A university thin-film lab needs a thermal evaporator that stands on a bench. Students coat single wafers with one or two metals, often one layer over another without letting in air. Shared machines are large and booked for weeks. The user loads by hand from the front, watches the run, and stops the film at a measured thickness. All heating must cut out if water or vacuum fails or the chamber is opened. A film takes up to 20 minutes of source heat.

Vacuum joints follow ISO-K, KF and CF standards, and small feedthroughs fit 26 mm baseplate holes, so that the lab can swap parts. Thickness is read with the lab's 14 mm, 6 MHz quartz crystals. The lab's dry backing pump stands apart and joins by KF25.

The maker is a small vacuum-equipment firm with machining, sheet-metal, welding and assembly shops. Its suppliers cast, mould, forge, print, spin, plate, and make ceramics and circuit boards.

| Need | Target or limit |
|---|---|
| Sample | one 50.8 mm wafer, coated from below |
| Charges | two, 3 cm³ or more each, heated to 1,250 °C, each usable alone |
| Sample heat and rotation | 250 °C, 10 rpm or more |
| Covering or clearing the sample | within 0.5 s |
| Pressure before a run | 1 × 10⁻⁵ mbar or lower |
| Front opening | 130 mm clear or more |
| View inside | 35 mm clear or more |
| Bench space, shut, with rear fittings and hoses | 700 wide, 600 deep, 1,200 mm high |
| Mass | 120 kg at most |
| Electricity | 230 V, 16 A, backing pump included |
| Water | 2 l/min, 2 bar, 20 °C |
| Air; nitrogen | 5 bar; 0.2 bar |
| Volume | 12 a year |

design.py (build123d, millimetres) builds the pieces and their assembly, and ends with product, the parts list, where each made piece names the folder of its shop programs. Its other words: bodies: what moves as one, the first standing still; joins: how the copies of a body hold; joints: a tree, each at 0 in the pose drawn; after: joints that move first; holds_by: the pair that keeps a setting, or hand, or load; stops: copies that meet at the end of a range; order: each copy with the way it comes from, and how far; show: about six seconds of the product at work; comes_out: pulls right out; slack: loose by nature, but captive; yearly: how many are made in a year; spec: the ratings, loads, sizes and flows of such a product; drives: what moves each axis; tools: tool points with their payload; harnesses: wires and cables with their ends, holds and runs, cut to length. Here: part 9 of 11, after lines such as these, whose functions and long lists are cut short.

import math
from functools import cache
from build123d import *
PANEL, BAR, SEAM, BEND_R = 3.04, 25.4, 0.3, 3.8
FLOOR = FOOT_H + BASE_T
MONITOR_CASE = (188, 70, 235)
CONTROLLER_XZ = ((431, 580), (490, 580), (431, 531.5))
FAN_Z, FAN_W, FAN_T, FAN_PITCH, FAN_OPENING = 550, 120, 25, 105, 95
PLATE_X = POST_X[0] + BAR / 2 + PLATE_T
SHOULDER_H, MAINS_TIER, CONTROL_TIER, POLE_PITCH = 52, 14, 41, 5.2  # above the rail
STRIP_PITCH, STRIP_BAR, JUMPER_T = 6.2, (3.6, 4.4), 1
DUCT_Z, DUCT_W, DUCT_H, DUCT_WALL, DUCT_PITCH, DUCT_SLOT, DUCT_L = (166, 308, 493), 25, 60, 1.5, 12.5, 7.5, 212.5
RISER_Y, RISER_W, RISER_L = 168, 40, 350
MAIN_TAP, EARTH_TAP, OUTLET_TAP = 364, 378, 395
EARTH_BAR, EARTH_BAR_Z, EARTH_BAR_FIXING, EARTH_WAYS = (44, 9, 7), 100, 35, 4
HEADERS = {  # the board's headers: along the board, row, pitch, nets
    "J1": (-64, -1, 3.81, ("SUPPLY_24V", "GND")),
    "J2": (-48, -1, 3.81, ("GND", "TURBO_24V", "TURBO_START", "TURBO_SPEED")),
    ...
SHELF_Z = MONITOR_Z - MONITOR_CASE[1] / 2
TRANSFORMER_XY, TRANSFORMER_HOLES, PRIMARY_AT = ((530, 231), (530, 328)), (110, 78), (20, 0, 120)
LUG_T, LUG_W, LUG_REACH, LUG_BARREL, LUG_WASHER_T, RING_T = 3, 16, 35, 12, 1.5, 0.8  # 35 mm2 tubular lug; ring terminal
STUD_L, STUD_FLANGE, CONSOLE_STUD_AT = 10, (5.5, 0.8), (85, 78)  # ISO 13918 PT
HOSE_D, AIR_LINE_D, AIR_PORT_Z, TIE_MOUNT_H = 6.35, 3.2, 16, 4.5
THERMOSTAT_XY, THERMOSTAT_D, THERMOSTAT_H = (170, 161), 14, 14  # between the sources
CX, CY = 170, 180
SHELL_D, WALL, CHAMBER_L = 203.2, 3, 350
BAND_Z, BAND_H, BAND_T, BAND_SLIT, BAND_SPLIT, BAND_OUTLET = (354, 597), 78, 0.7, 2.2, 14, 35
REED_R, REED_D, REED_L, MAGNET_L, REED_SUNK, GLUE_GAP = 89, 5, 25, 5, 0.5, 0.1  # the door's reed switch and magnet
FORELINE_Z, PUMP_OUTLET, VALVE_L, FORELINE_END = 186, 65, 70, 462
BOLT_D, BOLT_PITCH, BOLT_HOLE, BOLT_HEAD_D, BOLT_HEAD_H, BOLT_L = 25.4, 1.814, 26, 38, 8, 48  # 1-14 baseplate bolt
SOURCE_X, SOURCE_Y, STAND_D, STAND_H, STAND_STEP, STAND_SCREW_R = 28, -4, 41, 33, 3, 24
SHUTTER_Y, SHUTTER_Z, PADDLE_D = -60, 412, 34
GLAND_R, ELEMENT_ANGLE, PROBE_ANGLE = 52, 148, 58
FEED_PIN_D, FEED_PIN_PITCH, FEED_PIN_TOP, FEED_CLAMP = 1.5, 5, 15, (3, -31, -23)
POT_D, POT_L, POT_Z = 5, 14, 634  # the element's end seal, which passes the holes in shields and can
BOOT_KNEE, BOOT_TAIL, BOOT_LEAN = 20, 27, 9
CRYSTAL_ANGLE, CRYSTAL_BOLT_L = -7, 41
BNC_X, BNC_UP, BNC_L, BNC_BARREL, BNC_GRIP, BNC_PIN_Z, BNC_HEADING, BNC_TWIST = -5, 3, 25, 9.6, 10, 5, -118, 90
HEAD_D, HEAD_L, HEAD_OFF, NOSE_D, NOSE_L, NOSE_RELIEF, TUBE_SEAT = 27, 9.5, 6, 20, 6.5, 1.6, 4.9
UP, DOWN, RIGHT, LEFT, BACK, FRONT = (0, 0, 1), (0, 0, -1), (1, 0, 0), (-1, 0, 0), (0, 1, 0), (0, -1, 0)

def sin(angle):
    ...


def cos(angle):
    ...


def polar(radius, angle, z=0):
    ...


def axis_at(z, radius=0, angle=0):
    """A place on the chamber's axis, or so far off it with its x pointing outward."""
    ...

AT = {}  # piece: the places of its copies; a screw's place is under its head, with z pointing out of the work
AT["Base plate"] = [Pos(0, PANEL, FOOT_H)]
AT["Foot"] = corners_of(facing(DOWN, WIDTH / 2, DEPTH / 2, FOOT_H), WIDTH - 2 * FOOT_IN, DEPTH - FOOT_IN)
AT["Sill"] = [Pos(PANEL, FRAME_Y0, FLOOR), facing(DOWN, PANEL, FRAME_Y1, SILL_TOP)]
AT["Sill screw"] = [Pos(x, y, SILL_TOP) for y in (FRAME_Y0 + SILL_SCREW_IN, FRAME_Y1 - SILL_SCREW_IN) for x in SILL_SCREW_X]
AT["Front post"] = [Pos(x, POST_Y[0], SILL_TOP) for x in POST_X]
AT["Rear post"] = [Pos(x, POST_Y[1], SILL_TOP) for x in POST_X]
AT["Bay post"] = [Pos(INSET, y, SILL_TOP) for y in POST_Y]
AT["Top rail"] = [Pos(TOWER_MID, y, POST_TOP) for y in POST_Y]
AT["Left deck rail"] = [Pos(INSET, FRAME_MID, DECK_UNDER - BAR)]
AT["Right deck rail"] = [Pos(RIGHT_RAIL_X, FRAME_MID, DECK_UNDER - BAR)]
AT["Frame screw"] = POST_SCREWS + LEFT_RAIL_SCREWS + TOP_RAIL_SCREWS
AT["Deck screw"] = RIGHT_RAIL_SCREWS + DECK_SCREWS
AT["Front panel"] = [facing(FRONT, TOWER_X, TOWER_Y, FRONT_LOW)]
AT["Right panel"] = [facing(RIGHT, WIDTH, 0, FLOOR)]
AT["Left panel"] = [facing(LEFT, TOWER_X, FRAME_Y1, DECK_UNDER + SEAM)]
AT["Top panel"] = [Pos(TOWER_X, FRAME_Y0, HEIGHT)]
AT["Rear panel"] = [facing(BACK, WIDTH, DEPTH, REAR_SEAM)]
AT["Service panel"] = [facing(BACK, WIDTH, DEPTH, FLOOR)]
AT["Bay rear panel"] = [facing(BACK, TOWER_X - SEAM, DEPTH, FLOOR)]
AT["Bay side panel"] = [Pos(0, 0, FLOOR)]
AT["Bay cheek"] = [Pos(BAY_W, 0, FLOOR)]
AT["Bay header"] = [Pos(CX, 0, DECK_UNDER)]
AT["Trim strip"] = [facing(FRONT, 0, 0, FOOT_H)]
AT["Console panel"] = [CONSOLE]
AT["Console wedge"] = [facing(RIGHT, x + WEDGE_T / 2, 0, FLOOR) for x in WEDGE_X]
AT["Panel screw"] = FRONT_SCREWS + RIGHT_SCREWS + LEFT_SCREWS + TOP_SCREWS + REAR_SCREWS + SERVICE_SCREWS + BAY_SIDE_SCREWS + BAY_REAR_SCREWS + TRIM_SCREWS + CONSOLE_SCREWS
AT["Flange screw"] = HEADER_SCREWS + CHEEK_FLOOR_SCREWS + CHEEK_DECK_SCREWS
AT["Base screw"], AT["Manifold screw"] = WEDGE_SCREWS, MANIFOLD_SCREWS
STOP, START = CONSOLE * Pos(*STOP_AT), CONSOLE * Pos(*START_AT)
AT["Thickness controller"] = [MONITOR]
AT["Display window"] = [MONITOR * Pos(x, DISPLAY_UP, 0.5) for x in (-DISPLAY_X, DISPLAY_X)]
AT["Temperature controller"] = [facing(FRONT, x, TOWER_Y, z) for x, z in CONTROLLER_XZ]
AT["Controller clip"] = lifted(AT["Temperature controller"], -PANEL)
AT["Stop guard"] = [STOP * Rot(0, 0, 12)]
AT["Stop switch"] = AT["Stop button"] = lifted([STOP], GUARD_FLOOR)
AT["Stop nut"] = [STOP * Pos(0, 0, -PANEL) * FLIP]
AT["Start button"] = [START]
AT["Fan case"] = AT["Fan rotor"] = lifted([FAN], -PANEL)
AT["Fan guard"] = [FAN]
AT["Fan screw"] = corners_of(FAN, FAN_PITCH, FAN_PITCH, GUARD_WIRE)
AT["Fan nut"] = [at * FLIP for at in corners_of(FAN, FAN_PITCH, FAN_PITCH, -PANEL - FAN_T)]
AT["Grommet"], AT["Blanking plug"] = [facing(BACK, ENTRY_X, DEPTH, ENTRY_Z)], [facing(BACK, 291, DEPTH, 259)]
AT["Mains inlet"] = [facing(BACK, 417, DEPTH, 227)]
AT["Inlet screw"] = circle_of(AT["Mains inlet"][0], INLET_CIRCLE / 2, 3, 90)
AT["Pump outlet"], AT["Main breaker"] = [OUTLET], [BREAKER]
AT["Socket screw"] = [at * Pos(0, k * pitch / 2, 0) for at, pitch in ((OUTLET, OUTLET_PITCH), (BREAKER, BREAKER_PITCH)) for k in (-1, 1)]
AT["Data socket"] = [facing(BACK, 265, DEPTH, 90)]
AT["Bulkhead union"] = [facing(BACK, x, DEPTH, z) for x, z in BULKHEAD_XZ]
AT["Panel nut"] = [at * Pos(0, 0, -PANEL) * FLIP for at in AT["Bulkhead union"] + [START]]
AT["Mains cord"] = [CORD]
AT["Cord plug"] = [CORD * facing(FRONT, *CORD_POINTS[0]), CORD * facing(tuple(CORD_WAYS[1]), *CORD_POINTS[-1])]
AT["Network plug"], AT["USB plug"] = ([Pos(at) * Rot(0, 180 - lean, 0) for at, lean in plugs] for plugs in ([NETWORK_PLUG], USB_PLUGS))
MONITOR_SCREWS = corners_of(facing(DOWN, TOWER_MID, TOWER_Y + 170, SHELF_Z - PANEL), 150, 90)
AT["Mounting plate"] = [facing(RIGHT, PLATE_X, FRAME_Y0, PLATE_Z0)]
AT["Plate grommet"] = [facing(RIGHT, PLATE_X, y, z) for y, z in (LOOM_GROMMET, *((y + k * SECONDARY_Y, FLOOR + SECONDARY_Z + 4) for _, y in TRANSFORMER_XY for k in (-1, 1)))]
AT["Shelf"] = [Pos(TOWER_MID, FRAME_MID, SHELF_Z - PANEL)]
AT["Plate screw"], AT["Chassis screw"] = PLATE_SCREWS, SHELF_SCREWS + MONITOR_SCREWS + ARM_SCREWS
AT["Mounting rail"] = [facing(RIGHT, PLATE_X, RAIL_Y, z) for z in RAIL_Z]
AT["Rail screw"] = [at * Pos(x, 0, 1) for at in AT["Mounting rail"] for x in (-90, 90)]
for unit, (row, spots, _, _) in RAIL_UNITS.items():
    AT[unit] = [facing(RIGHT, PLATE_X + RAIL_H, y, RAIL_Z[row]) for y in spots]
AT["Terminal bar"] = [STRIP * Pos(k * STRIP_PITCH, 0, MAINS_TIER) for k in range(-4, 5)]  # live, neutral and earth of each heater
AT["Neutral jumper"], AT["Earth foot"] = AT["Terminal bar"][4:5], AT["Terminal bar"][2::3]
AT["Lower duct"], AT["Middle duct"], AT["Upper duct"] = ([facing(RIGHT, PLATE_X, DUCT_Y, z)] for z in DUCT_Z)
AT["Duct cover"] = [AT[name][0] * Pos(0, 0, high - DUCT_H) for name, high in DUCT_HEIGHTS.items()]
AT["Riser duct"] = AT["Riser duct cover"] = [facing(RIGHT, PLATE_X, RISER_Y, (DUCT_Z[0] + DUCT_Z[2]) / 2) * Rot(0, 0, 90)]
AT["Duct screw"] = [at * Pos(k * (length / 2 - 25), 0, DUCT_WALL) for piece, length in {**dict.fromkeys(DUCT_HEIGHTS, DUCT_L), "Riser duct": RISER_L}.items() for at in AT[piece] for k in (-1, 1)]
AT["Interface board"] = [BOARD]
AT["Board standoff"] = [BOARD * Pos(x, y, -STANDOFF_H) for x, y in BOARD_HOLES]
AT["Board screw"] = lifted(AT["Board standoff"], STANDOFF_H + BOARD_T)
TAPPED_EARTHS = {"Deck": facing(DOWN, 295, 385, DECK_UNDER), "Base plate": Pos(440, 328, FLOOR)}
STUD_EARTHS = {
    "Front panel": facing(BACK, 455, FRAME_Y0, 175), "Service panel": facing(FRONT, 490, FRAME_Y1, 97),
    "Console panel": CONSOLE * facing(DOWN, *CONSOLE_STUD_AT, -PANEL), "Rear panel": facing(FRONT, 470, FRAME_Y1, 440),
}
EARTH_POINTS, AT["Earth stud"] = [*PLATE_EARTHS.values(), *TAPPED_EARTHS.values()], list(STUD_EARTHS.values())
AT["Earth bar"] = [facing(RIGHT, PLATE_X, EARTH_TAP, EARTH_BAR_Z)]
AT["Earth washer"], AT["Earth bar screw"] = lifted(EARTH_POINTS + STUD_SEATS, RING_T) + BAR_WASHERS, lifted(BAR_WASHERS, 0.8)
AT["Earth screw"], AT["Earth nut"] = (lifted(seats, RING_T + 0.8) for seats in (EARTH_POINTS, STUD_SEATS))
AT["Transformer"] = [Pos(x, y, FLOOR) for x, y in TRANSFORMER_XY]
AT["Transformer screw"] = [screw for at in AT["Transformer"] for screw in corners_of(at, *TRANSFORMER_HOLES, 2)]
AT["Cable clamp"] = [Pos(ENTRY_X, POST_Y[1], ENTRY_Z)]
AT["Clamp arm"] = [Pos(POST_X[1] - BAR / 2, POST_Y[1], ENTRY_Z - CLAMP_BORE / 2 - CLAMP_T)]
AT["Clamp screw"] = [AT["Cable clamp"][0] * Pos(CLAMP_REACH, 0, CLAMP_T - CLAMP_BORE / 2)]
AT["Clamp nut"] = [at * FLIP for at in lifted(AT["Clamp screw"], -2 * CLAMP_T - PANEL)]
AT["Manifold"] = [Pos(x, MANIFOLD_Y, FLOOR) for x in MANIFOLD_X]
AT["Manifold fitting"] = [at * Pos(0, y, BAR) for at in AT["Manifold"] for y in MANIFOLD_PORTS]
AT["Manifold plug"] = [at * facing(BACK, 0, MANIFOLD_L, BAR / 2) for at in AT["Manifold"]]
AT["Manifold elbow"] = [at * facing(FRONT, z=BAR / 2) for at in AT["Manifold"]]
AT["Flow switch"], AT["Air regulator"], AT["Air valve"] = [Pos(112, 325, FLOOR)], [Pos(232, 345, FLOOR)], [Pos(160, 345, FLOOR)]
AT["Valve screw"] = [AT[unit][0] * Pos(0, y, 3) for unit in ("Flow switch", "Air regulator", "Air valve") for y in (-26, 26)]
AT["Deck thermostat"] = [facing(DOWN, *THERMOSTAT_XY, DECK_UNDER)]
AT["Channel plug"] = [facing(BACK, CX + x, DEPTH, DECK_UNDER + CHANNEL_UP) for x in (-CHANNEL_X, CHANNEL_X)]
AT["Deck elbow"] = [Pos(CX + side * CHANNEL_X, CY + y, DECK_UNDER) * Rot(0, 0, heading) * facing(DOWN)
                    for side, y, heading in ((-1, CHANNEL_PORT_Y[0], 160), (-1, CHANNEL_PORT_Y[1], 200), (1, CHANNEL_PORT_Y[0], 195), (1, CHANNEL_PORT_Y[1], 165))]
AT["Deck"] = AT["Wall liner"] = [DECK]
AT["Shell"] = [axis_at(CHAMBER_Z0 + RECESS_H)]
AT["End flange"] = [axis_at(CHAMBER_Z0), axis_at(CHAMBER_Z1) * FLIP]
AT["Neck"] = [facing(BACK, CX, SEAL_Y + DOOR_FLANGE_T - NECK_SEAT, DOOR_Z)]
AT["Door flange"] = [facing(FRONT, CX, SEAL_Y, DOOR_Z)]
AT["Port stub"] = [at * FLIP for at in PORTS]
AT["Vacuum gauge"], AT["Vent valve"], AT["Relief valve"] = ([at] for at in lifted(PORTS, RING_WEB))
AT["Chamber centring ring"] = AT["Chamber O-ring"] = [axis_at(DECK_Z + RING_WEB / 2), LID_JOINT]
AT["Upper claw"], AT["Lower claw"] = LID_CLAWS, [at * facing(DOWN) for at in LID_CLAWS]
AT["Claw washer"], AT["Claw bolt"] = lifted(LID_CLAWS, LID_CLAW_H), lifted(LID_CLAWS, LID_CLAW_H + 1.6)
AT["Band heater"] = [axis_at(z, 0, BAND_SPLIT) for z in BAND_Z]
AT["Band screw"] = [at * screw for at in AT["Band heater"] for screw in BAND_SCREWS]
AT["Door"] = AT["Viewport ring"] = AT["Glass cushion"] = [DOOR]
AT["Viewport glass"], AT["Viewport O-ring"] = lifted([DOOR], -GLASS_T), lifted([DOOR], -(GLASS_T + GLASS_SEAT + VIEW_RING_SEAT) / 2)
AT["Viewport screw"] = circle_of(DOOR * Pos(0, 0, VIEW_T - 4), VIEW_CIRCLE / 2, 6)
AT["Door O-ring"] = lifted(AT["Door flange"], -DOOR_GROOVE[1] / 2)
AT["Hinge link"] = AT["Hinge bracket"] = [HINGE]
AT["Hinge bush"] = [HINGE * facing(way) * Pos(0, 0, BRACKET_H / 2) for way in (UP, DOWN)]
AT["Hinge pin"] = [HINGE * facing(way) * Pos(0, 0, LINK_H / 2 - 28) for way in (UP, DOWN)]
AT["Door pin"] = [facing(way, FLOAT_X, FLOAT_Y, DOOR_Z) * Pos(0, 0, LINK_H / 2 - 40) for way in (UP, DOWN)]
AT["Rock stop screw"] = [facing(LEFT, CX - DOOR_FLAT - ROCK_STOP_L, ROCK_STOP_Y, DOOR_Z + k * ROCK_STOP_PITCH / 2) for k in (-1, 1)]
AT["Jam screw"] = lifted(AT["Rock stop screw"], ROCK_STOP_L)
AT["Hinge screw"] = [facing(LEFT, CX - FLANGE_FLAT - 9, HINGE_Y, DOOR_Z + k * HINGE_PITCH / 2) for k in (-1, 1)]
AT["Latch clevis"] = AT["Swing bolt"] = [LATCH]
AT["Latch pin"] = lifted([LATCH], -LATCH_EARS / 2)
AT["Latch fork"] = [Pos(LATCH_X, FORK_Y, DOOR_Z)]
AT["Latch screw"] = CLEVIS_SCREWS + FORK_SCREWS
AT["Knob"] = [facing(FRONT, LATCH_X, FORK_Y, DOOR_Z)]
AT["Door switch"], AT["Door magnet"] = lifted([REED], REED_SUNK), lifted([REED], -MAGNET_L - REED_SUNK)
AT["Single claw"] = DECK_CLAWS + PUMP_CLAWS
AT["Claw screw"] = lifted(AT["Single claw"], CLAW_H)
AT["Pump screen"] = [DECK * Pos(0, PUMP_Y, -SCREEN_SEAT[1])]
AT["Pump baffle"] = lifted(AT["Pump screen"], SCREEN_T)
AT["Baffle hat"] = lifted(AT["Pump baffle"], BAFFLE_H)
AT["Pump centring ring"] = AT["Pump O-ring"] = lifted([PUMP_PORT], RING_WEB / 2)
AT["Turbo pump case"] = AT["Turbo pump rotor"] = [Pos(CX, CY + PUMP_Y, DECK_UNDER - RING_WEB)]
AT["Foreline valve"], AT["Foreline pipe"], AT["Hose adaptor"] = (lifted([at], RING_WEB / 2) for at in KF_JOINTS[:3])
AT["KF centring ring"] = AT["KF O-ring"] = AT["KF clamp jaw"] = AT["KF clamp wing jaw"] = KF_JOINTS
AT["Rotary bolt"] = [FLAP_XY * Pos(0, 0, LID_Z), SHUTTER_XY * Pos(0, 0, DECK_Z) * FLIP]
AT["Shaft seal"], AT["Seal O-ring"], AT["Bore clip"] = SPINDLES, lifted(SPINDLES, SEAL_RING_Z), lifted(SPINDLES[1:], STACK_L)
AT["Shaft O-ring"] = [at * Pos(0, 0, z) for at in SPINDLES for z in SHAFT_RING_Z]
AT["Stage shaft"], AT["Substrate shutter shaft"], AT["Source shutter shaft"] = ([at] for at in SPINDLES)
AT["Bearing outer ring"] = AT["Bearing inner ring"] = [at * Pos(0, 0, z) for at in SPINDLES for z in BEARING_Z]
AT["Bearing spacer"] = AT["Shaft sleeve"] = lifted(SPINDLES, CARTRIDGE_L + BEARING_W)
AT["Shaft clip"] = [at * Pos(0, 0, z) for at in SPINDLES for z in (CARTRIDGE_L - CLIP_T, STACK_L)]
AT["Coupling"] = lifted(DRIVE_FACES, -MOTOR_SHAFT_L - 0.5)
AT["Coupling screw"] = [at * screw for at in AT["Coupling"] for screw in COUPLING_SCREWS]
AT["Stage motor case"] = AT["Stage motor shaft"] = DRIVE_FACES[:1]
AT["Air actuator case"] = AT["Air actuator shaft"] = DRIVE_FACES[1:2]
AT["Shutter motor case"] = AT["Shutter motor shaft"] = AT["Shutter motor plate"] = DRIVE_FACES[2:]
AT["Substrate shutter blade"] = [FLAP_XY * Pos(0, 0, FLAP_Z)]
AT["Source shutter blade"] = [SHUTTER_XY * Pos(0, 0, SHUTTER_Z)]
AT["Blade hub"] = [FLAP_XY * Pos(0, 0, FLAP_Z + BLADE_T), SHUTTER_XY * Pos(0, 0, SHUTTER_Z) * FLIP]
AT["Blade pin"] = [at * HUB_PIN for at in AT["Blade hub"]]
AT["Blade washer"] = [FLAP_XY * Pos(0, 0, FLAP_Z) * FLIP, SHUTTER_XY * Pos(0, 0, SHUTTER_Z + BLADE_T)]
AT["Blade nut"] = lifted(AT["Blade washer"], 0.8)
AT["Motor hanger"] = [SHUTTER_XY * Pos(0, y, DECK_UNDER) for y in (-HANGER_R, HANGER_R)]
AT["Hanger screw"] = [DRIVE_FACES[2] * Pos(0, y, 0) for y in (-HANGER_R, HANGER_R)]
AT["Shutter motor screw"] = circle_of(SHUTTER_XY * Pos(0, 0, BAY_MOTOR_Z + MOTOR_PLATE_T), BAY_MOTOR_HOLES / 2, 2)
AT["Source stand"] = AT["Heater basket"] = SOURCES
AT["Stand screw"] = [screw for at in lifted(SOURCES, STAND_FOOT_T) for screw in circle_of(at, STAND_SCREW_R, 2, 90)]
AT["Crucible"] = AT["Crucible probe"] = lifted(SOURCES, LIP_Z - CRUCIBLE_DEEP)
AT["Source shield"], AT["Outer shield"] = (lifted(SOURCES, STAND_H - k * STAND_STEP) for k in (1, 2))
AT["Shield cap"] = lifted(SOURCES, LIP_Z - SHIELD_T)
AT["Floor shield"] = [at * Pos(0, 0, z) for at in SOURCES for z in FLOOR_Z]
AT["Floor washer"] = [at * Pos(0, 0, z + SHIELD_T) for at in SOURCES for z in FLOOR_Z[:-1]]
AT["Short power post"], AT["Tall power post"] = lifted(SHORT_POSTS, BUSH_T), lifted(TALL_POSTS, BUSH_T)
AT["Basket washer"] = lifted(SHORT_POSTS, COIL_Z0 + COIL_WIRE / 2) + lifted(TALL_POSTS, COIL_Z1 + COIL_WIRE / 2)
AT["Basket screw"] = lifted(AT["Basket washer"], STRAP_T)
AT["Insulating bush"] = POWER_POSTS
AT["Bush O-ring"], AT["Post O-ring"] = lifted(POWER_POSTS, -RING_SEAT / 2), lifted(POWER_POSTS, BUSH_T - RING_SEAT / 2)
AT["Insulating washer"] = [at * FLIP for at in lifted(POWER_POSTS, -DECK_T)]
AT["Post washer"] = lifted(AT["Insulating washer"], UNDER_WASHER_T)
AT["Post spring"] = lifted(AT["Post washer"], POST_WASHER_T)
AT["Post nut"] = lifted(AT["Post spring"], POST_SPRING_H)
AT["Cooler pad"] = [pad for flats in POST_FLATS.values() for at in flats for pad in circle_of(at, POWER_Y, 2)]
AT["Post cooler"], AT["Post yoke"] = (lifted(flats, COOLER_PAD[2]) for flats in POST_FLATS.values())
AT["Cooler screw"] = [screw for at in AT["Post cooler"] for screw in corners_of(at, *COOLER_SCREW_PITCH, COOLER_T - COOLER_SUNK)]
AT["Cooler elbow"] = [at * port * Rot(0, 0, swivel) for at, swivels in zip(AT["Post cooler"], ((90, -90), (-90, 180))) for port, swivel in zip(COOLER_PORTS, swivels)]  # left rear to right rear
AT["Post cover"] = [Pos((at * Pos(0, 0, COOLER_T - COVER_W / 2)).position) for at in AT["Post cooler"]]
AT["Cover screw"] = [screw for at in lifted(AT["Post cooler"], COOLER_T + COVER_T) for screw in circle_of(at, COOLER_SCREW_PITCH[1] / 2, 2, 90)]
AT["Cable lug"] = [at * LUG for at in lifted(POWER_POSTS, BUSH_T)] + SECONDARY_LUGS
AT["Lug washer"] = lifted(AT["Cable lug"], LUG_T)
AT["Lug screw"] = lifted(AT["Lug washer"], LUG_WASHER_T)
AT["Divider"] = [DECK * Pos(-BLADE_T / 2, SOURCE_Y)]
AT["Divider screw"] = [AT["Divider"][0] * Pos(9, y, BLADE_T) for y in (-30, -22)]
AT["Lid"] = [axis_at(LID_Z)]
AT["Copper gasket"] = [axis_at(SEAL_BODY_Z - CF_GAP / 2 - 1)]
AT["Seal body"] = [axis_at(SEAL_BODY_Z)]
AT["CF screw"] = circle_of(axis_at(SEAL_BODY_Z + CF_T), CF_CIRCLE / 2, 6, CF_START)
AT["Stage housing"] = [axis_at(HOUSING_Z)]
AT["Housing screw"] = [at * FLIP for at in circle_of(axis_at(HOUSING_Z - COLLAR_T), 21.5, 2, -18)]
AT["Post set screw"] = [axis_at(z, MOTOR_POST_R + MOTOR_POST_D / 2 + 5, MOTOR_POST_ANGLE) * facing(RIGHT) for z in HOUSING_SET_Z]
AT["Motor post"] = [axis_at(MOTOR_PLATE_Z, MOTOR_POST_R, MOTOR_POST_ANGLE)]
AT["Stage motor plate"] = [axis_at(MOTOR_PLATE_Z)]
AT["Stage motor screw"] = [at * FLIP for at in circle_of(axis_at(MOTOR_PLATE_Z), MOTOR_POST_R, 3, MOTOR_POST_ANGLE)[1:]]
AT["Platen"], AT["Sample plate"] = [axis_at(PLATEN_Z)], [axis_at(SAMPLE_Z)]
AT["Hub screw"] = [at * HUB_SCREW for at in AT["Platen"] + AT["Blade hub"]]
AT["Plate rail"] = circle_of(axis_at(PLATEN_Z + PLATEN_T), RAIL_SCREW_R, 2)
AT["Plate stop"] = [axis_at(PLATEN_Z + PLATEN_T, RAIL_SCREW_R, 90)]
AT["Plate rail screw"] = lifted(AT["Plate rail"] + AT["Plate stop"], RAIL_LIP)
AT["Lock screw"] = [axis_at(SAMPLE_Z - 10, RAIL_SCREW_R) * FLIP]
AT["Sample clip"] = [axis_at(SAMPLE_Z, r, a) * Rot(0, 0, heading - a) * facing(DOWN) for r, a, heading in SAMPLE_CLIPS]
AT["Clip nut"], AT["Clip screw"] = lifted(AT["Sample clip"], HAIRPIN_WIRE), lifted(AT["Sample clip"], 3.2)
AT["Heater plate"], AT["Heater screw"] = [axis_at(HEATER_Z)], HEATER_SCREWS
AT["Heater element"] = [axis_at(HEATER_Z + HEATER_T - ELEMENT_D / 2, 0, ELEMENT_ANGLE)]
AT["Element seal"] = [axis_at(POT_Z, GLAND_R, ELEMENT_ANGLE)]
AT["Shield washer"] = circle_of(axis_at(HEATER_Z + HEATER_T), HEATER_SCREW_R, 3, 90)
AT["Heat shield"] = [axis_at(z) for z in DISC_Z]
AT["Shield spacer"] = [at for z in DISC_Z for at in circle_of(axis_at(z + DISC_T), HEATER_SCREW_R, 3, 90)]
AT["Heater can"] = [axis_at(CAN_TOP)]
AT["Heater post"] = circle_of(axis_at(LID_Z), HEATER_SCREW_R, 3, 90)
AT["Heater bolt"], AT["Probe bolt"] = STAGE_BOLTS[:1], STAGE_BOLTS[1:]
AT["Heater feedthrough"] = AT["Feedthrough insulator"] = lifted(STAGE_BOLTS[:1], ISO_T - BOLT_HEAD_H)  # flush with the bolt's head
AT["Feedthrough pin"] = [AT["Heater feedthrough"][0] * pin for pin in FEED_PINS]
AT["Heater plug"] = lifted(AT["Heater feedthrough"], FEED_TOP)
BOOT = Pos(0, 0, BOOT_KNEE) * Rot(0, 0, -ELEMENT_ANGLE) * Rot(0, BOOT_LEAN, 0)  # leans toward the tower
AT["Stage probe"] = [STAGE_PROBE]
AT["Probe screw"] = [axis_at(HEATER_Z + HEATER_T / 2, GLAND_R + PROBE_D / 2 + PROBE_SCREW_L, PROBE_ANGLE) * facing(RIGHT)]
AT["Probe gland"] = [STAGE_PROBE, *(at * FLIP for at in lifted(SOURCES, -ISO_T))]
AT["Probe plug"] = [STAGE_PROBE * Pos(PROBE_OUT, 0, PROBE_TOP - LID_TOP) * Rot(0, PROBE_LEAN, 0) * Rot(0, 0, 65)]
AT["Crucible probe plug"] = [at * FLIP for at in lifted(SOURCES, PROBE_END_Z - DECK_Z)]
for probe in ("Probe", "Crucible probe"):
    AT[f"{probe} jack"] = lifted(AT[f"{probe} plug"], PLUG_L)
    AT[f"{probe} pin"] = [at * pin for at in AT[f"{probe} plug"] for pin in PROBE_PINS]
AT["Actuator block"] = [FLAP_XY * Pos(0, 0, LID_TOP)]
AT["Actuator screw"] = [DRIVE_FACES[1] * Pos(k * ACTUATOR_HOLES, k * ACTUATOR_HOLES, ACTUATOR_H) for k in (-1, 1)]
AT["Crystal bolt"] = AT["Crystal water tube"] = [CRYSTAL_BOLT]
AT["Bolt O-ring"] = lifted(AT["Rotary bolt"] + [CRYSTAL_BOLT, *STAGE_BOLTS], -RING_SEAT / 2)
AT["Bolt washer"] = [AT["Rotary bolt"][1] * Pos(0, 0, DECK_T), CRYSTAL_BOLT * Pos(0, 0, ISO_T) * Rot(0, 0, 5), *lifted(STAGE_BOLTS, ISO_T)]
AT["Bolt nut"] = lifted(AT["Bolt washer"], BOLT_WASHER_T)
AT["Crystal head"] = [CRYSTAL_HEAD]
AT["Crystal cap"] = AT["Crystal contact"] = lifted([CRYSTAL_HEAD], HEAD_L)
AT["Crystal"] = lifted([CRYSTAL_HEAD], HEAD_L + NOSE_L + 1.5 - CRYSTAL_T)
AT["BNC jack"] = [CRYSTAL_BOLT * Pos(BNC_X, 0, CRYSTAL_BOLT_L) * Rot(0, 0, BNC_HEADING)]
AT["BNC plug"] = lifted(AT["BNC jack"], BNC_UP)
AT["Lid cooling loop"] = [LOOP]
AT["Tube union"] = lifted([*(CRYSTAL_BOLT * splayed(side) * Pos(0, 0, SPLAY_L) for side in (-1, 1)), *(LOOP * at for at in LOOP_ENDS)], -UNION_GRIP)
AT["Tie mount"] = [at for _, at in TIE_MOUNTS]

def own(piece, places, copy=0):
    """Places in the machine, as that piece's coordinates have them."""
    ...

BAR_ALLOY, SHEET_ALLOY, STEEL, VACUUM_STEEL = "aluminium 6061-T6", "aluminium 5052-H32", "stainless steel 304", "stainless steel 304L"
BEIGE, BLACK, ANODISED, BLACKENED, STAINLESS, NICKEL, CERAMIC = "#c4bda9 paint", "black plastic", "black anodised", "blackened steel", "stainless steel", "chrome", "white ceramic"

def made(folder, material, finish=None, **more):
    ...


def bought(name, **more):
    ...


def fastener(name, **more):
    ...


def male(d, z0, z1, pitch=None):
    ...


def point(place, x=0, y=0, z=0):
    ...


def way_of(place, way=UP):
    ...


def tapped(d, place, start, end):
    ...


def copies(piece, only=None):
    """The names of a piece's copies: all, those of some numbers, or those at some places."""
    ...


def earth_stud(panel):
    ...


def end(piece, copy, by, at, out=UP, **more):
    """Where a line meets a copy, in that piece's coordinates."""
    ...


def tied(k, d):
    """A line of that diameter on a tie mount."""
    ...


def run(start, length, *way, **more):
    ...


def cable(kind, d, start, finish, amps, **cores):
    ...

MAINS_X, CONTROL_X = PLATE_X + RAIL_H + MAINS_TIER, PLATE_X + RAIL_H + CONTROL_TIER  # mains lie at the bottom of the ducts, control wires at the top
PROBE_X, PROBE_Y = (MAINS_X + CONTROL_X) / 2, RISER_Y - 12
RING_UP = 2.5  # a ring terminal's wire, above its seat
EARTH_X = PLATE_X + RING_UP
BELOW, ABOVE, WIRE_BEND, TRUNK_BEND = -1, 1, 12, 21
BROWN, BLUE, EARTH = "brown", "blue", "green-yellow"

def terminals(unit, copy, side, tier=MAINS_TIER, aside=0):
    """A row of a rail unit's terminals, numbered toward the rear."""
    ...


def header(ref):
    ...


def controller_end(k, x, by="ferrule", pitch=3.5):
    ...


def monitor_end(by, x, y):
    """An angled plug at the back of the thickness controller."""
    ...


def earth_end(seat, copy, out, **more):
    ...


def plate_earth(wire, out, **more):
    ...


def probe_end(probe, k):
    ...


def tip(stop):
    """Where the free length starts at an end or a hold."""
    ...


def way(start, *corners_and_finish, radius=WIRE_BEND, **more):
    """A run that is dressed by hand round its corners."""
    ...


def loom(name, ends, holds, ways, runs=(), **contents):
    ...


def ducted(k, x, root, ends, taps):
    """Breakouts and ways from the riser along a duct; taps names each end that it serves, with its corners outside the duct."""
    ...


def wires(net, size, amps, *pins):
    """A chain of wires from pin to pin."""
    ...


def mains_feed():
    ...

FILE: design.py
def mains_loom():
    x, under_shelf = MAINS_X, SHELF_Z - PANEL - TIE_MOUNT_H - 2.5
    breakers = dict(enumerate((("Branch breaker", 1), ("Source breaker", 1), ("Source breaker", 2), ("Branch breaker", 2), ("Branch breaker", 3)), 1))
    low = {"contactor out": terminals("Contactor", 1, BELOW), "heat in": terminals("Contactor", 2, BELOW), **{f"breaker {k} in": terminals(*unit, BELOW) for k, unit in breakers.items()}}
    middle = {
        "contactor in": terminals("Contactor", 1, ABOVE), "heat out": terminals("Contactor", 2, ABOVE), "supply": terminals("Power supply", 1, BELOW), "strip": terminals("Terminal strip", 1, BELOW),
        **{f"breaker {k} out": terminals(*unit, ABOVE) for k, unit in breakers.items()}, **{f"neutral {k}": terminals("Neutral block", k, BELOW) for k in (1, 2)},
        **{f"relay {k}": terminals("Solid state relay", k, ABOVE) for k in (1, 2)}, **{f"thyristor {k}": terminals("Thyristor controller", k, BELOW) for k in (1, 2)},
    }
    ends = {
        **low, **middle, "main": end("Main breaker", 1, "ferrule", (0, 12, -45), DOWN, row=RIGHT, pitch=12),
        "earth": end("Earth bar", 1, "ferrule", (0, EARTH_BAR[1] / 2, EARTH_BAR[2] / 2), BACK, row=BACK, pitch=STRIP_PITCH),
        "outlet": end("Pump outlet", 1, "ferrule", (0, 0, -32), DOWN, row=RIGHT, pitch=8), "monitor": monitor_end("C13", -19, 20),
        **{f"transformer {k}": end("Transformer", k, "ferrule", PRIMARY_AT, LEFT, row=BACK, pitch=10) for k in (1, 2)}, **{f"controller {k}": controller_end(k, 15, pitch=5) for k in (1, 2, 3)},
    }
    low_holds, low_ways = ducted(1, x, "riser", ends, {
        **dict.fromkeys(low, ()), "main": [(x, MAIN_TAP, 140), (417, MAIN_TAP, 117)], "earth": [(x, EARTH_TAP, 146), (PLATE_X + EARTH_BAR[2] / 2, EARTH_TAP, 122)],
        **{f"transformer {k}": [(x, y, 138), (440, y, 138), (462, y, FLOOR + PRIMARY_AT[2])] for k, (_, y) in enumerate(TRANSFORMER_XY, 1)},
    })
    middle_holds, middle_ways = ducted(2, x, "riser", ends, {**dict.fromkeys(middle, ()), "outlet": [(x, OUTLET_TAP, 275), (470, 388, 275), (489, 378, 255), (489, 378, 227)]})
    holds = {
        **low_holds, **middle_holds, "riser": {"at": (x, RISER_Y, DUCT_Z[1] - TRUNK_BEND - 2), "along": UP}, "front tie": tied(5, 5), "rear tie": tied(6, 5),
        "first": {"at": (432, 246, under_shelf), "along": RIGHT}, "second": {"at": (456, 246, under_shelf), "along": RIGHT}, "drop": {"at": (446, 246, 594), "along": DOWN},
    }
    ways = [
        *low_ways, *middle_ways, way("riser", (x, RISER_Y, under_shelf), "front tie", **{"in": "Riser duct-1"}), way("front tie", (x, 232, under_shelf), (414, 246, under_shelf), "first"),
        way("first", (446, 246, under_shelf), "drop"), way("drop", (446, 246, 580), "controller 1"), way("drop", (446, 246, 531.5), "controller 3"),
        way("first", "second"), way("second", (505, 246, under_shelf), (505, 246, 580), "controller 2"), way("second", (470, 246, under_shelf), "rear tie"),
    ]
    line, neutral, earth = (f"1 mm2 {colour}" for colour in (BROWN, BLUE, EARTH))
    return loom("Mains loom", ends, holds, ways, [run("rear tie", 115, (470, 365, 605), "monitor")], wires=[
        *wires("L", f"2.5 mm2 {BROWN}", 10.3, "main.1", "contactor in.1"), *wires("L", f"2.5 mm2 {BROWN}", 1, "main.1", "breaker 5 in.1"),
        *wires("L_CONTROL", line, 1, "supply.1", "breaker 5 out.1", "controller 1.1", "controller 3.1", "controller 2.1", "monitor.1"),
        *wires("N", f"2.5 mm2 {BLUE}", 11.3, "main.2", "neutral 1.1"), *wires("N", f"2.5 mm2 {BLUE}", 10.3, "neutral 1.2", "contactor in.2"),
        *wires("N", neutral, 1, "neutral 1.3", "supply.2", "controller 1.2", "controller 3.2", "controller 2.2", "monitor.2"),
        *wires("L_SWITCHED", f"2.5 mm2 {BROWN}", 8.3, "contactor out.1", "heat in.1"), *wires("L_SWITCHED", f"2.5 mm2 {BROWN}", 2, "contactor out.1", "breaker 4 in.1"),
        *wires("L_HEAT", f"2.5 mm2 {BROWN}", 8.3, "heat out.1", *(f"breaker {k} in.1" for k in (1, 2, 3))),
        *wires("N_SWITCHED", f"2.5 mm2 {BLUE}", 10.3, "contactor out.2", "neutral 2.1"), *wires("N_SWITCHED", f"2.5 mm2 {BLUE}", 8.3, "neutral 2.2", "heat in.2"),
        *wires("N_HEAT", f"2.5 mm2 {BLUE}", 8.3, "heat out.2", "strip.2"),
        *wires("L_HEATERS", line, 3.1, "breaker 1 out.1", "relay 2.1", "relay 1.1"), *wires("HEATER_L", line, 1.3, "relay 1.2", "strip.1"), *wires("BAND_L", line, 0.9, "strip.4", "relay 2.2", "strip.7"),
        *(wire for k in (1, 2) for wire in (
            [f"L_SOURCE{k}", f"breaker {k + 1} out.1", f"thyristor {k}.1", line, 2.6], ["N_HEAT", f"strip.{2 + 3 * k}", f"thyristor {k}.2", neutral, 2.6],
            [f"PRIMARY{k}_L", f"thyristor {k}.3", f"transformer {k}.1", line, 2.6], [f"PRIMARY{k}_N", f"thyristor {k}.4", f"transformer {k}.2", neutral, 2.6],
        )),
        *wires("L_PUMP", line, 2, "breaker 4 out.1", "outlet.1"), *wires("N_SWITCHED", neutral, 2, "neutral 2.3", "outlet.2"),
        ["PE", "earth.3", "strip.3", f"2.5 mm2 {EARTH}"], ["PE", "strip.6", "supply.3", earth], ["PE", "strip.9", "monitor.3", earth],  # one conductor in each clamp
        ["PE", "earth.1", "transformer 1.3", earth], ["PE", "earth.2", "transformer 2.3", earth], ["PE", "earth.4", "outlet.3", earth],
    ])


def straight_through(ref, other, size, colours, amps, first=1):
    """Wires from neighbouring pins of a header to the pins of another end."""
    return [[HEADERS[ref][3][first + k - 1], f"{ref}.{first + k}", f"{other}.{k + 1}", f"{size} mm2 {colour}", amps] for k, colour in enumerate(colours)]


def control_loom():
    x, plugs = CONTROL_X, {f"J{k}": header(f"J{k}") for k in range(1, 8)}
    high = {"supply": terminals("Power supply", 1, ABOVE, CONTROL_TIER), **{f"thyristor {k}": terminals("Thyristor controller", k, ABOVE, CONTROL_TIER) for k in (1, 2)}}
    low = {"contactor": terminals("Contactor", 1, BELOW, CONTROL_TIER), "heat coil": terminals("Contactor", 2, BELOW, CONTROL_TIER, aside=-1), **{f"relay {k}": terminals("Solid state relay", k, BELOW, CONTROL_TIER) for k in (1, 2)}}
    ends = {
        **plugs, **high, **low, "stop": end("Stop switch", 1, "ferrule", (0, 0, -45), DOWN, row=RIGHT, pitch=8), "start": end("Start button", 1, "screw", (0, 0, -22), DOWN, row=way_of(START, BACK), pitch=4),
        "data": end("Data socket", 1, "lead", (0, 0, -25), DOWN), "turbo": end("Turbo pump case", 1, "M12 power 4", polar(46.5, 135, -145), DOWN), "shutter": end("Shutter motor case", 1, "lead", (0, 0, 78)),
        "air": end("Air valve", 1, "lead", (-19, -10, 16), FRONT), "foreline": end("Foreline valve", 1, "lead", (-18, 40, VALVE_L / 2), LEFT), "flow": end("Flow switch", 1, "lead", (0, -21, 17), FRONT),
        "thermostat": end("Deck thermostat", 1, "lead", (0, 0, THERMOSTAT_H)),
    }
    high_holds, high_ways = ducted(3, x, "riser", ends, {**dict.fromkeys(high, ()), **{name: [(x, tip(plug).Y, tip(plug).Z)] for name, plug in plugs.items()}})
    low_holds, low_ways = ducted(1, x, "riser", ends, dict.fromkeys(low, ()))
    holds = {
        **high_holds, **low_holds, "riser": {"at": (x, RISER_Y, DUCT_Z[0] + TRUNK_BEND + 2), "along": DOWN}, "foot": {"at": (x, RISER_Y, 130), "along": DOWN}, "console": {"at": (x, 146, 84), "along": DOWN},
        "sill tie": tied(4, 2.6), "bay": {"at": (358, 305, 63), "along": LEFT}, "right tie": tied(2, 8), "middle": {"at": (245, 290, 41), "along": LEFT}, "left tie": tied(3, 7.6), "floor": {"at": (180, 290, 41), "along": LEFT},
        "motor tie": {"tie": "Shutter motor case-1", "at": (CX - 19.6, CY + SHUTTER_Y, 96), "along": (0, 0.5, 0.85)}, "pump": {"at": (225, 295, 165), "along": UP},
    }
    sleeved = {"cover": "sleeve", "radius": TRUNK_BEND}
    ways = [
        *high_ways, *low_ways, way("riser", "foot", **{"in": "Riser duct-1"}), way("foot", (x, RISER_Y, 118), (x, 146, 96), "console"),
        way("console", (x, 146, 68), (396, 142, 72), point(START, z=-38), "start"), way("console", (x, 146, 62), (460, 165, 51.2), "sill tie"), way("sill tie", (576, 172, 51.2), point(STOP, z=-76), "stop"),
        way("foot", (x, RISER_Y, 90), (x, 215, 63), (x, 305, 63), "bay", cover="ties", radius=25), way("bay", (328, 305, 63), (328, 378, 90), (265, 378, 90), "data", radius=TRUNK_BEND),
        way("bay", (342, 305, 63), (312, 290, 41.2), "right tie", **sleeved), way("right tie", "middle", **sleeved), way("middle", "left tie", **sleeved), way("left tie", "floor", **sleeved),
        way("middle", (222, 290, 41), (225, 295, 120), "pump", **sleeved), way("pump", (225, 295, 192), (222, 343.9, 226), "foreline", **sleeved),
        way("pump", (225, 295, 205), (228, 268, 278), (208, 216, 280), (*THERMOSTAT_XY, 280), "thermostat", **sleeved), way("floor", (168, 290, 41), (137.1, 272.9, 48), "turbo", **sleeved),
        way("floor", (141, 290, 41), (141, 320, 48.7), "air", **sleeved), way("floor", (160, 290, 41), (135, 282, 38), (112, 278, 49.7), "flow", cover="sleeve"),
    ]
    motor_lead = run("shutter", 100, (167, 114, 58), (151, 108, 54), (138, 110, 66), (144, 111, 80), "motor tie", 250, (142, 145, 122), (132, 190, 120), (140, 235, 80), (155, 268, 46), "floor", cover="sleeve")
    signal = "0.25 mm2"
    return loom("Control loom", ends, holds, ways, [motor_lead], wires=[
        *straight_through("J1", "supply", 1.5, ("red", "black"), 6.5), *straight_through("J2", "turbo", 1, ("black", "red"), 4.6),
        *wires("TURBO_START", "0.5 mm2 white", 0.01, "J2.3", "turbo.3"), *wires("TURBO_SPEED", "0.5 mm2 grey", 0.01, "J2.4", "turbo.4"),
        *(wire for k, (pin, unit) in enumerate(zip(HEADERS["J3"][3], ("thyristor 1", "thyristor 2", "relay 1", "relay 2")), 1) for wire in wires(pin, f"{signal} white", 0.01, f"J3.{k}", f"{unit}.1")),
        *wires("GND", f"{signal} black", 0.04, "thyristor 2.2", "thyristor 1.2", "J3.5", "relay 1.2", "relay 2.2"),
        *wires("COOL", f"{signal} red", 1.4, "J4.1", "stop.1"), *wires("STOP_OK", f"{signal} orange", 1.4, "stop.2", "start.1", "contactor.3", "J4.2"),  # the contactor holds itself through 3 and 4
        *wires("RUN", f"{signal} violet", 1.4, "start.2", "contactor.1", "J4.3", "contactor.4"), *wires("GND", f"{signal} black", 0.2, "contactor.2", "J4.4"),
        *straight_through("J3", "heat coil", 0.25, ("red", "blue"), 0.2, 6),
        *straight_through("J5", "air", 0.25, ("red", "blue"), 0.1), *straight_through("J5", "foreline", 0.25, ("red", "blue"), 0.6, 3), *straight_through("J5", "flow", 0.25, ("red", "white"), 0.25, 5),
        *straight_through("J5", "thermostat", 0.25, ("red", "orange"), 1.4, 7), *straight_through("J6", "shutter", 0.25, ("brown", "blue", "red", "black", "white", "grey"), 0.2),
    ], cables=[cable("black screened twisted-pair USB cable", 3.5, "J7", "data", 0.01, VBUS="red", USB_DM="white", USB_DP="green", GND="black", SCREEN="grey")])


def link(name, ref, other, colours, amps, *corners):
    """Twisted wires from a header to one unit."""
    return loom(name, {ref: header(ref), "unit": other}, {}, [way(ref, *corners, "unit", cover="twisted")], wires=straight_through(ref, "unit", 0.25, colours, amps))


LINK_COLOURS = ("white", "black", "yellow", "green", "red", "orange")
LINKS = [
    link("Source controller 1 link", "J13", controller_end(1, -12), LINK_COLOURS, 0.25, (419, 275, 597), (419, 255, 580)),
    link("Source controller 2 link", "J14", controller_end(2, -12), LINK_COLOURS, 0.25, (478, 294, 597), (478, 270, 580)),
    link("Stage controller link", "J12", controller_end(3, -12), LINK_COLOURS, 0.25, (408, 256, 597), (408, 256, 565), (419, 252, 531.5)),
    link("Thickness controller link", "J15", end("Thickness controller", 1, "pluggable 3.81 4", (-60, 0, -MONITOR_CASE[2]), DOWN, row=RIGHT), LINK_COLOURS[:4], 0.02, (429, 311, 597), (429, 335, 612), (429, 388, 612), (429, 388, 658)),
    link("Fan lead", "J11", end("Fan case", 1, "lead", (52, -40, -FAN_T), DOWN), ("red", "black"), 0.2, (414, 388, 597), (420, 384, 540), (437, 384, 510)),
]


def earth_strap(piece, fitted, plate_out, far_out, *corners):
    """From the mounting plate to a piece, made off after the step that fits it; a panel brings its strap along."""
    if piece in STUD_EARTHS:
        first, far = earth_stud(piece), earth_end(STUD_EARTHS[piece] * Pos(0, 0, STUD_FLANGE[1]), earth_stud(piece), far_out)
    else:
        first, far = fitted, earth_end(TAPPED_EARTHS[piece], f"{piece}-1", far_out)
    ends = {"plate": plate_earth(piece, plate_out, after=fitted), "far": far}
    return loom(f"{piece} earth strap", ends, {}, [way("plate", *corners, "far")], after=first, wires=wires("PE", f"2.5 mm2 {EARTH}", 0, "plate.1", "far.1"))


EARTH_STRAPS = [
    earth_strap("Deck", "@deck", UP, FRONT, (368.8, 385, 235), (312, 358, 280), (295, 355, 314.5)),
    earth_strap("Base plate", "@electrics", FRONT, LEFT, (EARTH_X, 328, 50), (410, 328, FLOOR + RING_UP)),
    earth_strap("Front panel", "@front panel", FRONT, DOWN, (EARTH_X, 139, 125), (455, 133.3, 125)),
    earth_strap("Service panel", "@service panel", FRONT, LEFT, (EARTH_X, 318, 97), (445, 318, 97), (445, 425.5, 97)),
    earth_strap("Console panel", "@console", FRONT, LEFT, (EARTH_X, 64, 80)),
    earth_strap("Rear panel", "@rear panel", UP, UP, (EARTH_X, 414, 472), (470, 425.5, 472)),
]
PROBE_LEADS = loom(
    "Crucible probe leads", {"probe 1": probe_end("Crucible probe", 1), "probe 2": probe_end("Crucible probe", 2), "input 1": controller_end(1, 2, "screw"), "input 2": controller_end(2, 2, "screw")},
    {"deck": {"at": (214, CY + SOURCE_Y, 204), "along": RIGHT}, "plate": tied(7, 3.4), "grommet": tied(8, 3.4), "floor": tied(9, 3.4), "riser": {"at": (PROBE_X, PROBE_Y, 160), "along": UP}, "tower": {"at": (462, 266, 530), "along": UP}},
    [
        *(way(f"probe {k}", (CX + side * SOURCE_X, CY + SOURCE_Y, 204), "deck") for k, side in ((1, -1), (2, 1))), way("deck", (262, CY + SOURCE_Y, 204), (365, 280, 232), "plate"),
        way("plate", "grommet"), way("grommet", (365, 280, 96), (346, 284, 76), (346, 305, 74), (398, 305, 74), (398, 280, 39), "floor"), way("floor", (398, 205, 39), (PROBE_X, PROBE_Y, 85), "riser", cover="ties"),
        way("riser", (PROBE_X, PROBE_Y, 513), (462, 200, 513), (462, 266, 513), "tower", **{"in": "Riser duct-1"}),
        *(way("tower", (462, 266, 538), (x + 2, 266, 556), (x + 2, 266, z), f"input {k}") for k, (x, z) in enumerate(CONTROLLER_XZ[:2], 1)),
    ],
    after="Cover screw-4",
    cables=[cable("2x0.14 brown type C extension cable", 2, f"probe {k}", f"input {k}", 0, **{f"SOURCE{k}_TC_P": "white", f"SOURCE{k}_TC_N": "red"}) for k in (1, 2)],
)
UNPLUGGED = {"network": ("Network plug", 1), "logger": ("USB plug", 1), "computer": ("USB plug", 2)}
LID_CABLES = {
    "name": "Lid cables", "after": "USB plug-2",
    "ends": {
        "motor": end("Stage motor case", 1, "lead", polar(24.5, 75, 8), polar(cos(35), 75, -sin(35))), "motor feed": header("J10"),
        "vent": end("Vent valve", 1, "lead", (0, 32, 46)), "vent feed": header("J9"),
        "gauge": end("Vacuum gauge", 1, "RJ45", (0, 0, 90)), "gauge feed": header("J8"),
        "heater": end("Heater plug", 1, "lead", point(BOOT, z=BOOT_TAIL), way_of(BOOT)), "heater feed": terminals("Terminal strip", 1, ABOVE, aside=-3),
        "upper band": end("Band heater", 2, "lead", polar(SHELL_D / 2 + 7, BAND_OUTLET, BAND_H / 2 - 10), DOWN), "upper feed": terminals("Terminal strip", 1, ABOVE),
        "lower band": end("Band heater", 1, "lead", polar(SHELL_D / 2 + 10.5, BAND_OUTLET, BAND_H / 2), polar(1, BAND_OUTLET)), "lower feed": terminals("Terminal strip", 1, ABOVE, aside=3),
        "probe": probe_end("Probe", 1), "probe input": controller_end(3, 2, "screw"),
        "door": end("Door switch", 1, "lead", (0, 0, REED_L)), "door input": header("J16"),
        **{name: end(*plug, "mould", (0, 0, 0), DOWN) for name, plug in UNPLUGGED.items()},
        "network port": monitor_end("RJ45", 78, 18), "computer port": monitor_end("USB-B", 72, -14), "logger port": monitor_end("USB-B", 22, -14),
        "crystal": {**end("BNC plug", 1, "BNC", (0, 0, BNC_L)), "on": "BNC jack-1", "drawn": "BNC plug-1"}, "crystal input": monitor_end("BNC", 50, 0),
    },

    "holds": {
        "lid": {"at": (345, 462, 718), "along": (0.45, 0.88, -0.1)}, "rear": {"at": (480, 505, 500), "along": (0.65, 0, -0.75)}, "deck": {"at": (318, 345, 342), "along": BACK},
        "pair": {"at": (306, 292, 838), "along": (0.7, 0.6, -0.35)}, "clamp": {"by": "Cable clamp-1", "at": point(AT["Cable clamp"][0]), "along": FRONT},
        "strip": {"at": (465, 360, 456), "along": (-1, 0.25, 0)}, "board": {"at": (462, 352, 545), "along": UP}, "wall": tied(10, 9.5),
        "deck tie": tied(11, 10), "valve tie": tied(12, 3),
    },
    "runs": [
        run("motor", 396, (190, 222, 882), (221, 239, 860), (242, 254, 844), (258, 269, 811), (266, 288, 767), (274, 330, 735), (305, 405, 725), "lid", cover="braid", dressed=True),
        run("heater", 246, (132, 211, 780), (145, 218, 812), (163, 232, 831), (193, 246, 839), (245, 262, 843), "pair"),
        run("probe", 137, (255, 218, 858), (283, 234, 869), (294, 253, 864), (296, 280, 844), "pair", dressed=True),
        run("pair", 228, (320, 330, 805), (312, 370, 755), (316, 415, 728), "lid", cover="ties"),
        run("crystal", 365, (241.5, 175, 778), (244, 186, 789), (248, 200, 793), (252, 215, 789), (255, 226, 779), (263, 258, 742), (275, 330, 720), (305, 408, 720), "lid", dressed=True),
        run("upper band", 400, (246, 258, 560), (276, 228, 450), (280, 222, 380), (296, 215, 348), (320, 238, 339), (320, 290, 340), "deck"),
        run("lower band", 140, (262, 284, 387), (295, 300, 352), (316, 318, 343), "deck"),
        run("deck", 69, "deck tie", 335, (362, 470, 385), (392, 498, 490), (440, 505, 530), "rear", cover="ties"),
        run("vent", 232, (231, 381, 622), (256, 394, 690), (305, 415, 722), "lid"),
        run("gauge", 410, (40, 408, 598), (58, 408, 638), (130, 395, 672), (210, 385, 695), (265, 392, 712), (308, 418, 722), "lid"),
        run("door", 300, (262, 100, 511), (276, 165, 503), (268, 240, 500), (240, 311, 525), "valve tie", 270, (236, 337, 650), (265, 378, 708), (308, 415, 722), "lid", dressed=True),
        run("wall", 80, (331, 425, 720), "lid"),
        run("wall", 342, (328, 330, 718), (314, 275, 716), (302, 241, 688), (297, 224, 627), (300, 215, 581), (310, 215, 543), "network"),
        run("wall", 192, (324, 345, 712), (308, 298, 704), (301, 280, 665), "logger"),
        run("wall", 340, (330, 355, 704), (321, 332, 668), (321, 330, 612), (320, 330, 550), (321, 330, 455), "computer"),
        run("lid", 288, (385, 505, 685), (425, 512, 580), "rear", cover="ties"),
        run("rear", 156, (520, 487, 440), (531, 440, 425), "clamp", cover="ties"),
        run("clamp", 118, (520, 362, 435), (492, 354, 450), "strip"), run("clamp", 198, (526, 355, 440), (495, 338, 480), "board", cover="ties"),
        run("clamp", 268, (522, 335, 450), (470, 295, 515), (435, 262, 531), "probe input"),
        run("clamp", 293, (534, 350, 450), (537, 345, 520), (539, 382, 590), "crystal input"),
        run("clamp", 318, (538, 350, 445), (560, 345, 520), (567, 376, 595), "network port"), run("clamp", 280, (536, 352, 447), (552, 352, 520), (561, 376, 590), "computer port"),
        run("clamp", 284, (528, 346, 448), (518, 350, 520), (511, 376, 590), "logger port"), run("board", 103, (440, 328, 592), "door input"),
        run("board", 100, (440, 368, 592), "motor feed"), run("board", 100, (442, 355, 592), "vent feed"), run("board", 100, (440, 341, 592), "gauge feed"),
        run("strip", 90, (412, 366, 455), "heater feed"), run("strip", 95, (412, 379, 453), "upper feed"), run("strip", 100, (412, 393, 453), "lower feed"),
    ],
    "cables": [
        cable("2x0.5 black cable", 5, "motor feed", "motor", 0.3, STAGE_A=BROWN, STAGE_B=BLUE),
        cable("2x0.25 black cable", 4, "vent feed", "vent", 0.2, **{"+24V": BROWN}, VENT=BLUE),
        cable("3x0.25 grey cable", 5, "gauge feed", "gauge", 0.1, **{"+24V": BROWN}, GND=BLUE, PRESSURE="white"),
        cable("3x0.75 black silicone cable", 8, "heater feed", "heater", 1.3, HEATER_L=BROWN, N_HEAT=BLUE, PE=EARTH),
        cable("2x0.14 brown type K cable", 2, "probe", "probe input", 0, STAGE_TC_P="yellow", STAGE_TC_N="red"),
        cable("3x0.5 brown silicone cable", 5, "upper feed", "upper band", 0.9, BAND_L=BROWN, N_HEAT=BLUE, PE=EARTH),
        cable("3x0.5 brown silicone cable", 5, "lower feed", "lower band", 0.9, BAND_L=BROWN, N_HEAT=BLUE, PE=EARTH),
        {"kind": "black coax", "d": 5, "from": "crystal", "to": "crystal input"},
        cable("2x0.25 black PTFE cable", 3, "door input", "door", 0.25, FLOW=BROWN, SAFE=BLUE),  # it lies along the hot wall
        {"kind": "grey Cat6", "d": 5.5, "from": "network port", "to": "network"},
        *({"kind": "black USB cable", "d": 4, "from": f"{name} port", "to": name, "amps": 0.1} for name in ("computer", "logger")),
    ],
}


def source_cable(net, post, bar, *corners):
    """From the lug on a power post, through the mounting plate, to the lug on a transformer's bar."""
    ends = {name: {**end("Cable lug", k, "ring M6", (0, -LUG_REACH, LUG_BARREL / 2), FRONT), "drawn": f"Cable lug-{k}"} for name, k in (("post", post), ("bar", 4 + bar))}
    ends["post"]["on"], ends["bar"]["on"] = [*copies("Short power post"), *copies("Tall power post")][post - 1], f"Transformer-{(bar + 1) // 2}"
    return loom(f"Source cable {bar}", ends, {}, [way("post", *corners, (335, *ends["bar"]["at"][1:]), "bar", radius=45)], wires=wires(net, "35 mm2 flex silicone black", 60, "bar.1", "post.1"))


SOURCE_CABLES = [
    source_cable("SOURCE1A", 1, 1, (103, 157, 170), (155, 166, 130), (185, 184, 70), (270, 198, 38)),
    source_cable("SOURCE1B", 3, 2, (103, 195, 170), (165, 184, 134), (200, 198, 80), (272, 222, 48)),
    source_cable("SOURCE2A", 4, 3, (237, 157, 160), (268, 222, 92), (300, 280, 95)),
    source_cable("SOURCE2B", 2, 4, (237, 195, 160), (268, 262, 125), (292, 310, 135)),
]
# The leads in the vacuum stand in the heat of stage and sources: nickel-clad copper in mica and glass, baked free of binder, to 450 C
CRYSTAL_LEAD = {  # in the vacuum; the water tube is its return
    "name": "Crystal lead", "after": "Crystal contact-1",
    "ends": {"jack": end("BNC jack", 1, "weld", (0, 0, -CRYSTAL_BOLT_L - BOLT_HEAD_H), DOWN), "head": end("Crystal contact", 1, "weld", (0, 0, -HEAD_L), DOWN)},
    "runs": [run("jack", 120, "head")], "wires": wires("CRYSTAL", "AWG24 mica-glass white", 0.01, "jack.1", "head.1"),
}


def heater_lead(k, net, colour):
    """In the vacuum; freed at its clamp, it comes down with the heater. The sheath is earthed through plate, screws and posts."""
    side, top = (-1) ** (k + 1), POT_Z + POT_L
    ends = {"clamp": end("Feedthrough pin", k, "screw", (0, 0, FEED_CLAMP[1]), DOWN), "core": end("Heater element", 1, "weld", (GLAND_R, 0.8 * side, top - AT["Heater element"][0].position.Z))}
    bow = point(axis_at(top + 9, GLAND_R + 3, ELEMENT_ANGLE), y=2 * side)
    return {"name": f"Heater lead {k}", "after": "Heater screw-3", "ends": ends, "runs": [run("clamp", 19, bow, "core")], "wires": wires(net, f"AWG20 mica-glass 300 V {colour}", 1.3, "clamp.1", "core.1")}


HEATER_LEADS = [heater_lead(1, "HEATER_L", BROWN), heater_lead(2, "N_HEAT", BLUE)]
WIRING = [CRYSTAL_LEAD, *HEATER_LEADS, mains_feed(), mains_loom(), *EARTH_STRAPS, control_loom(), *LINKS, PROBE_LEADS, LID_CABLES, *SOURCE_CABLES]

product = {
    "name": "Benchtop thermal evaporator",
    "yearly": 12,
    "pieces": {
        # Frame and panels
        "Base plate": made("base_plate", BAR_ALLOY, BEIGE),
        "Foot": bought("rubber foot 38 x 20 with M6 stud", finish="black rubber", grams=35, threads=[male(6, 0, -7)]),
        "Sill": made("sill", BAR_ALLOY, BEIGE),
        "Sill screw": fastener("ISO7045 M4x20"),
        "Front post": made("front_post", BAR_ALLOY),
        "Rear post": made("rear_post", BAR_ALLOY),
        "Bay post": made("bay_post", BAR_ALLOY, BEIGE),
        "Top rail": made("top_rail", BAR_ALLOY),
        "Left deck rail": made("left_deck_rail", BAR_ALLOY),
        "Right deck rail": made("right_deck_rail", BAR_ALLOY),
        "Frame screw": fastener("ISO4762 M6x30"),
        "Deck screw": fastener("ISO4762 M6x35"),
        "Front panel": made("front_panel", SHEET_ALLOY, BEIGE),
        "Right panel": made("right_panel", SHEET_ALLOY, BEIGE),
        "Left panel": made("left_panel", SHEET_ALLOY, BEIGE),
        "Top panel": made("top_panel", SHEET_ALLOY, BEIGE),
        "Rear panel": made("rear_panel", SHEET_ALLOY, BEIGE),
        "Service panel": made("service_panel", SHEET_ALLOY, BEIGE),
        "Bay rear panel": made("bay_rear_panel", SHEET_ALLOY, BEIGE),
        "Bay side panel": made("bay_side_panel", SHEET_ALLOY, BEIGE),
        "Bay cheek": made("bay_cheek", SHEET_ALLOY, BEIGE),
        "Bay header": made("bay_header", SHEET_ALLOY, BEIGE),
        "Trim strip": made("trim_strip", SHEET_ALLOY, BEIGE),
        "Console panel": made("console_panel", SHEET_ALLOY, BEIGE),
        "Console wedge": made("console_wedge", BAR_ALLOY),
        "Panel screw": fastener("ISO10642 M3x8"),
        "Flange screw": fastener("ISO4762 M4x10"),
        "Base screw": fastener("ISO4762 M4x12"),
        # Instruments and sockets
        "Thickness controller": bought("quartz film thickness controller 230 V 25 W with built-in oscillator", finish=BLACK, grams=2300, threads=[tapped(3, at, PANEL, 10) for at in own("Thickness controller", MONITOR_SCREWS)]),
        "Display window": bought("red display filter 55 x 15.5 x 1", finish="#4a1216 plastic", material="acrylic", grams=1),
        "Temperature controller": bought("PID temperature controller 1/32 DIN 230 V 3 W, type K or C input, with latching limit relay", finish="#45494b plastic", grams=110),
        "Controller clip": bought("panel clip for a 1/32 DIN case", finish=BLACK, grams=4),
        "Stop guard": bought("guard for a 22 mm emergency stop", finish="#e3a81b plastic", grams=30),
        "Stop switch": bought("latching emergency stop switch 22 mm 230 V 6 A", finish=BLACK, grams=35, threads=[male(22, 0, -18, 1.5)]),
        "Stop button": bought("latching emergency stop switch 22 mm 230 V 6 A", finish="#b8283a plastic", grams=12),
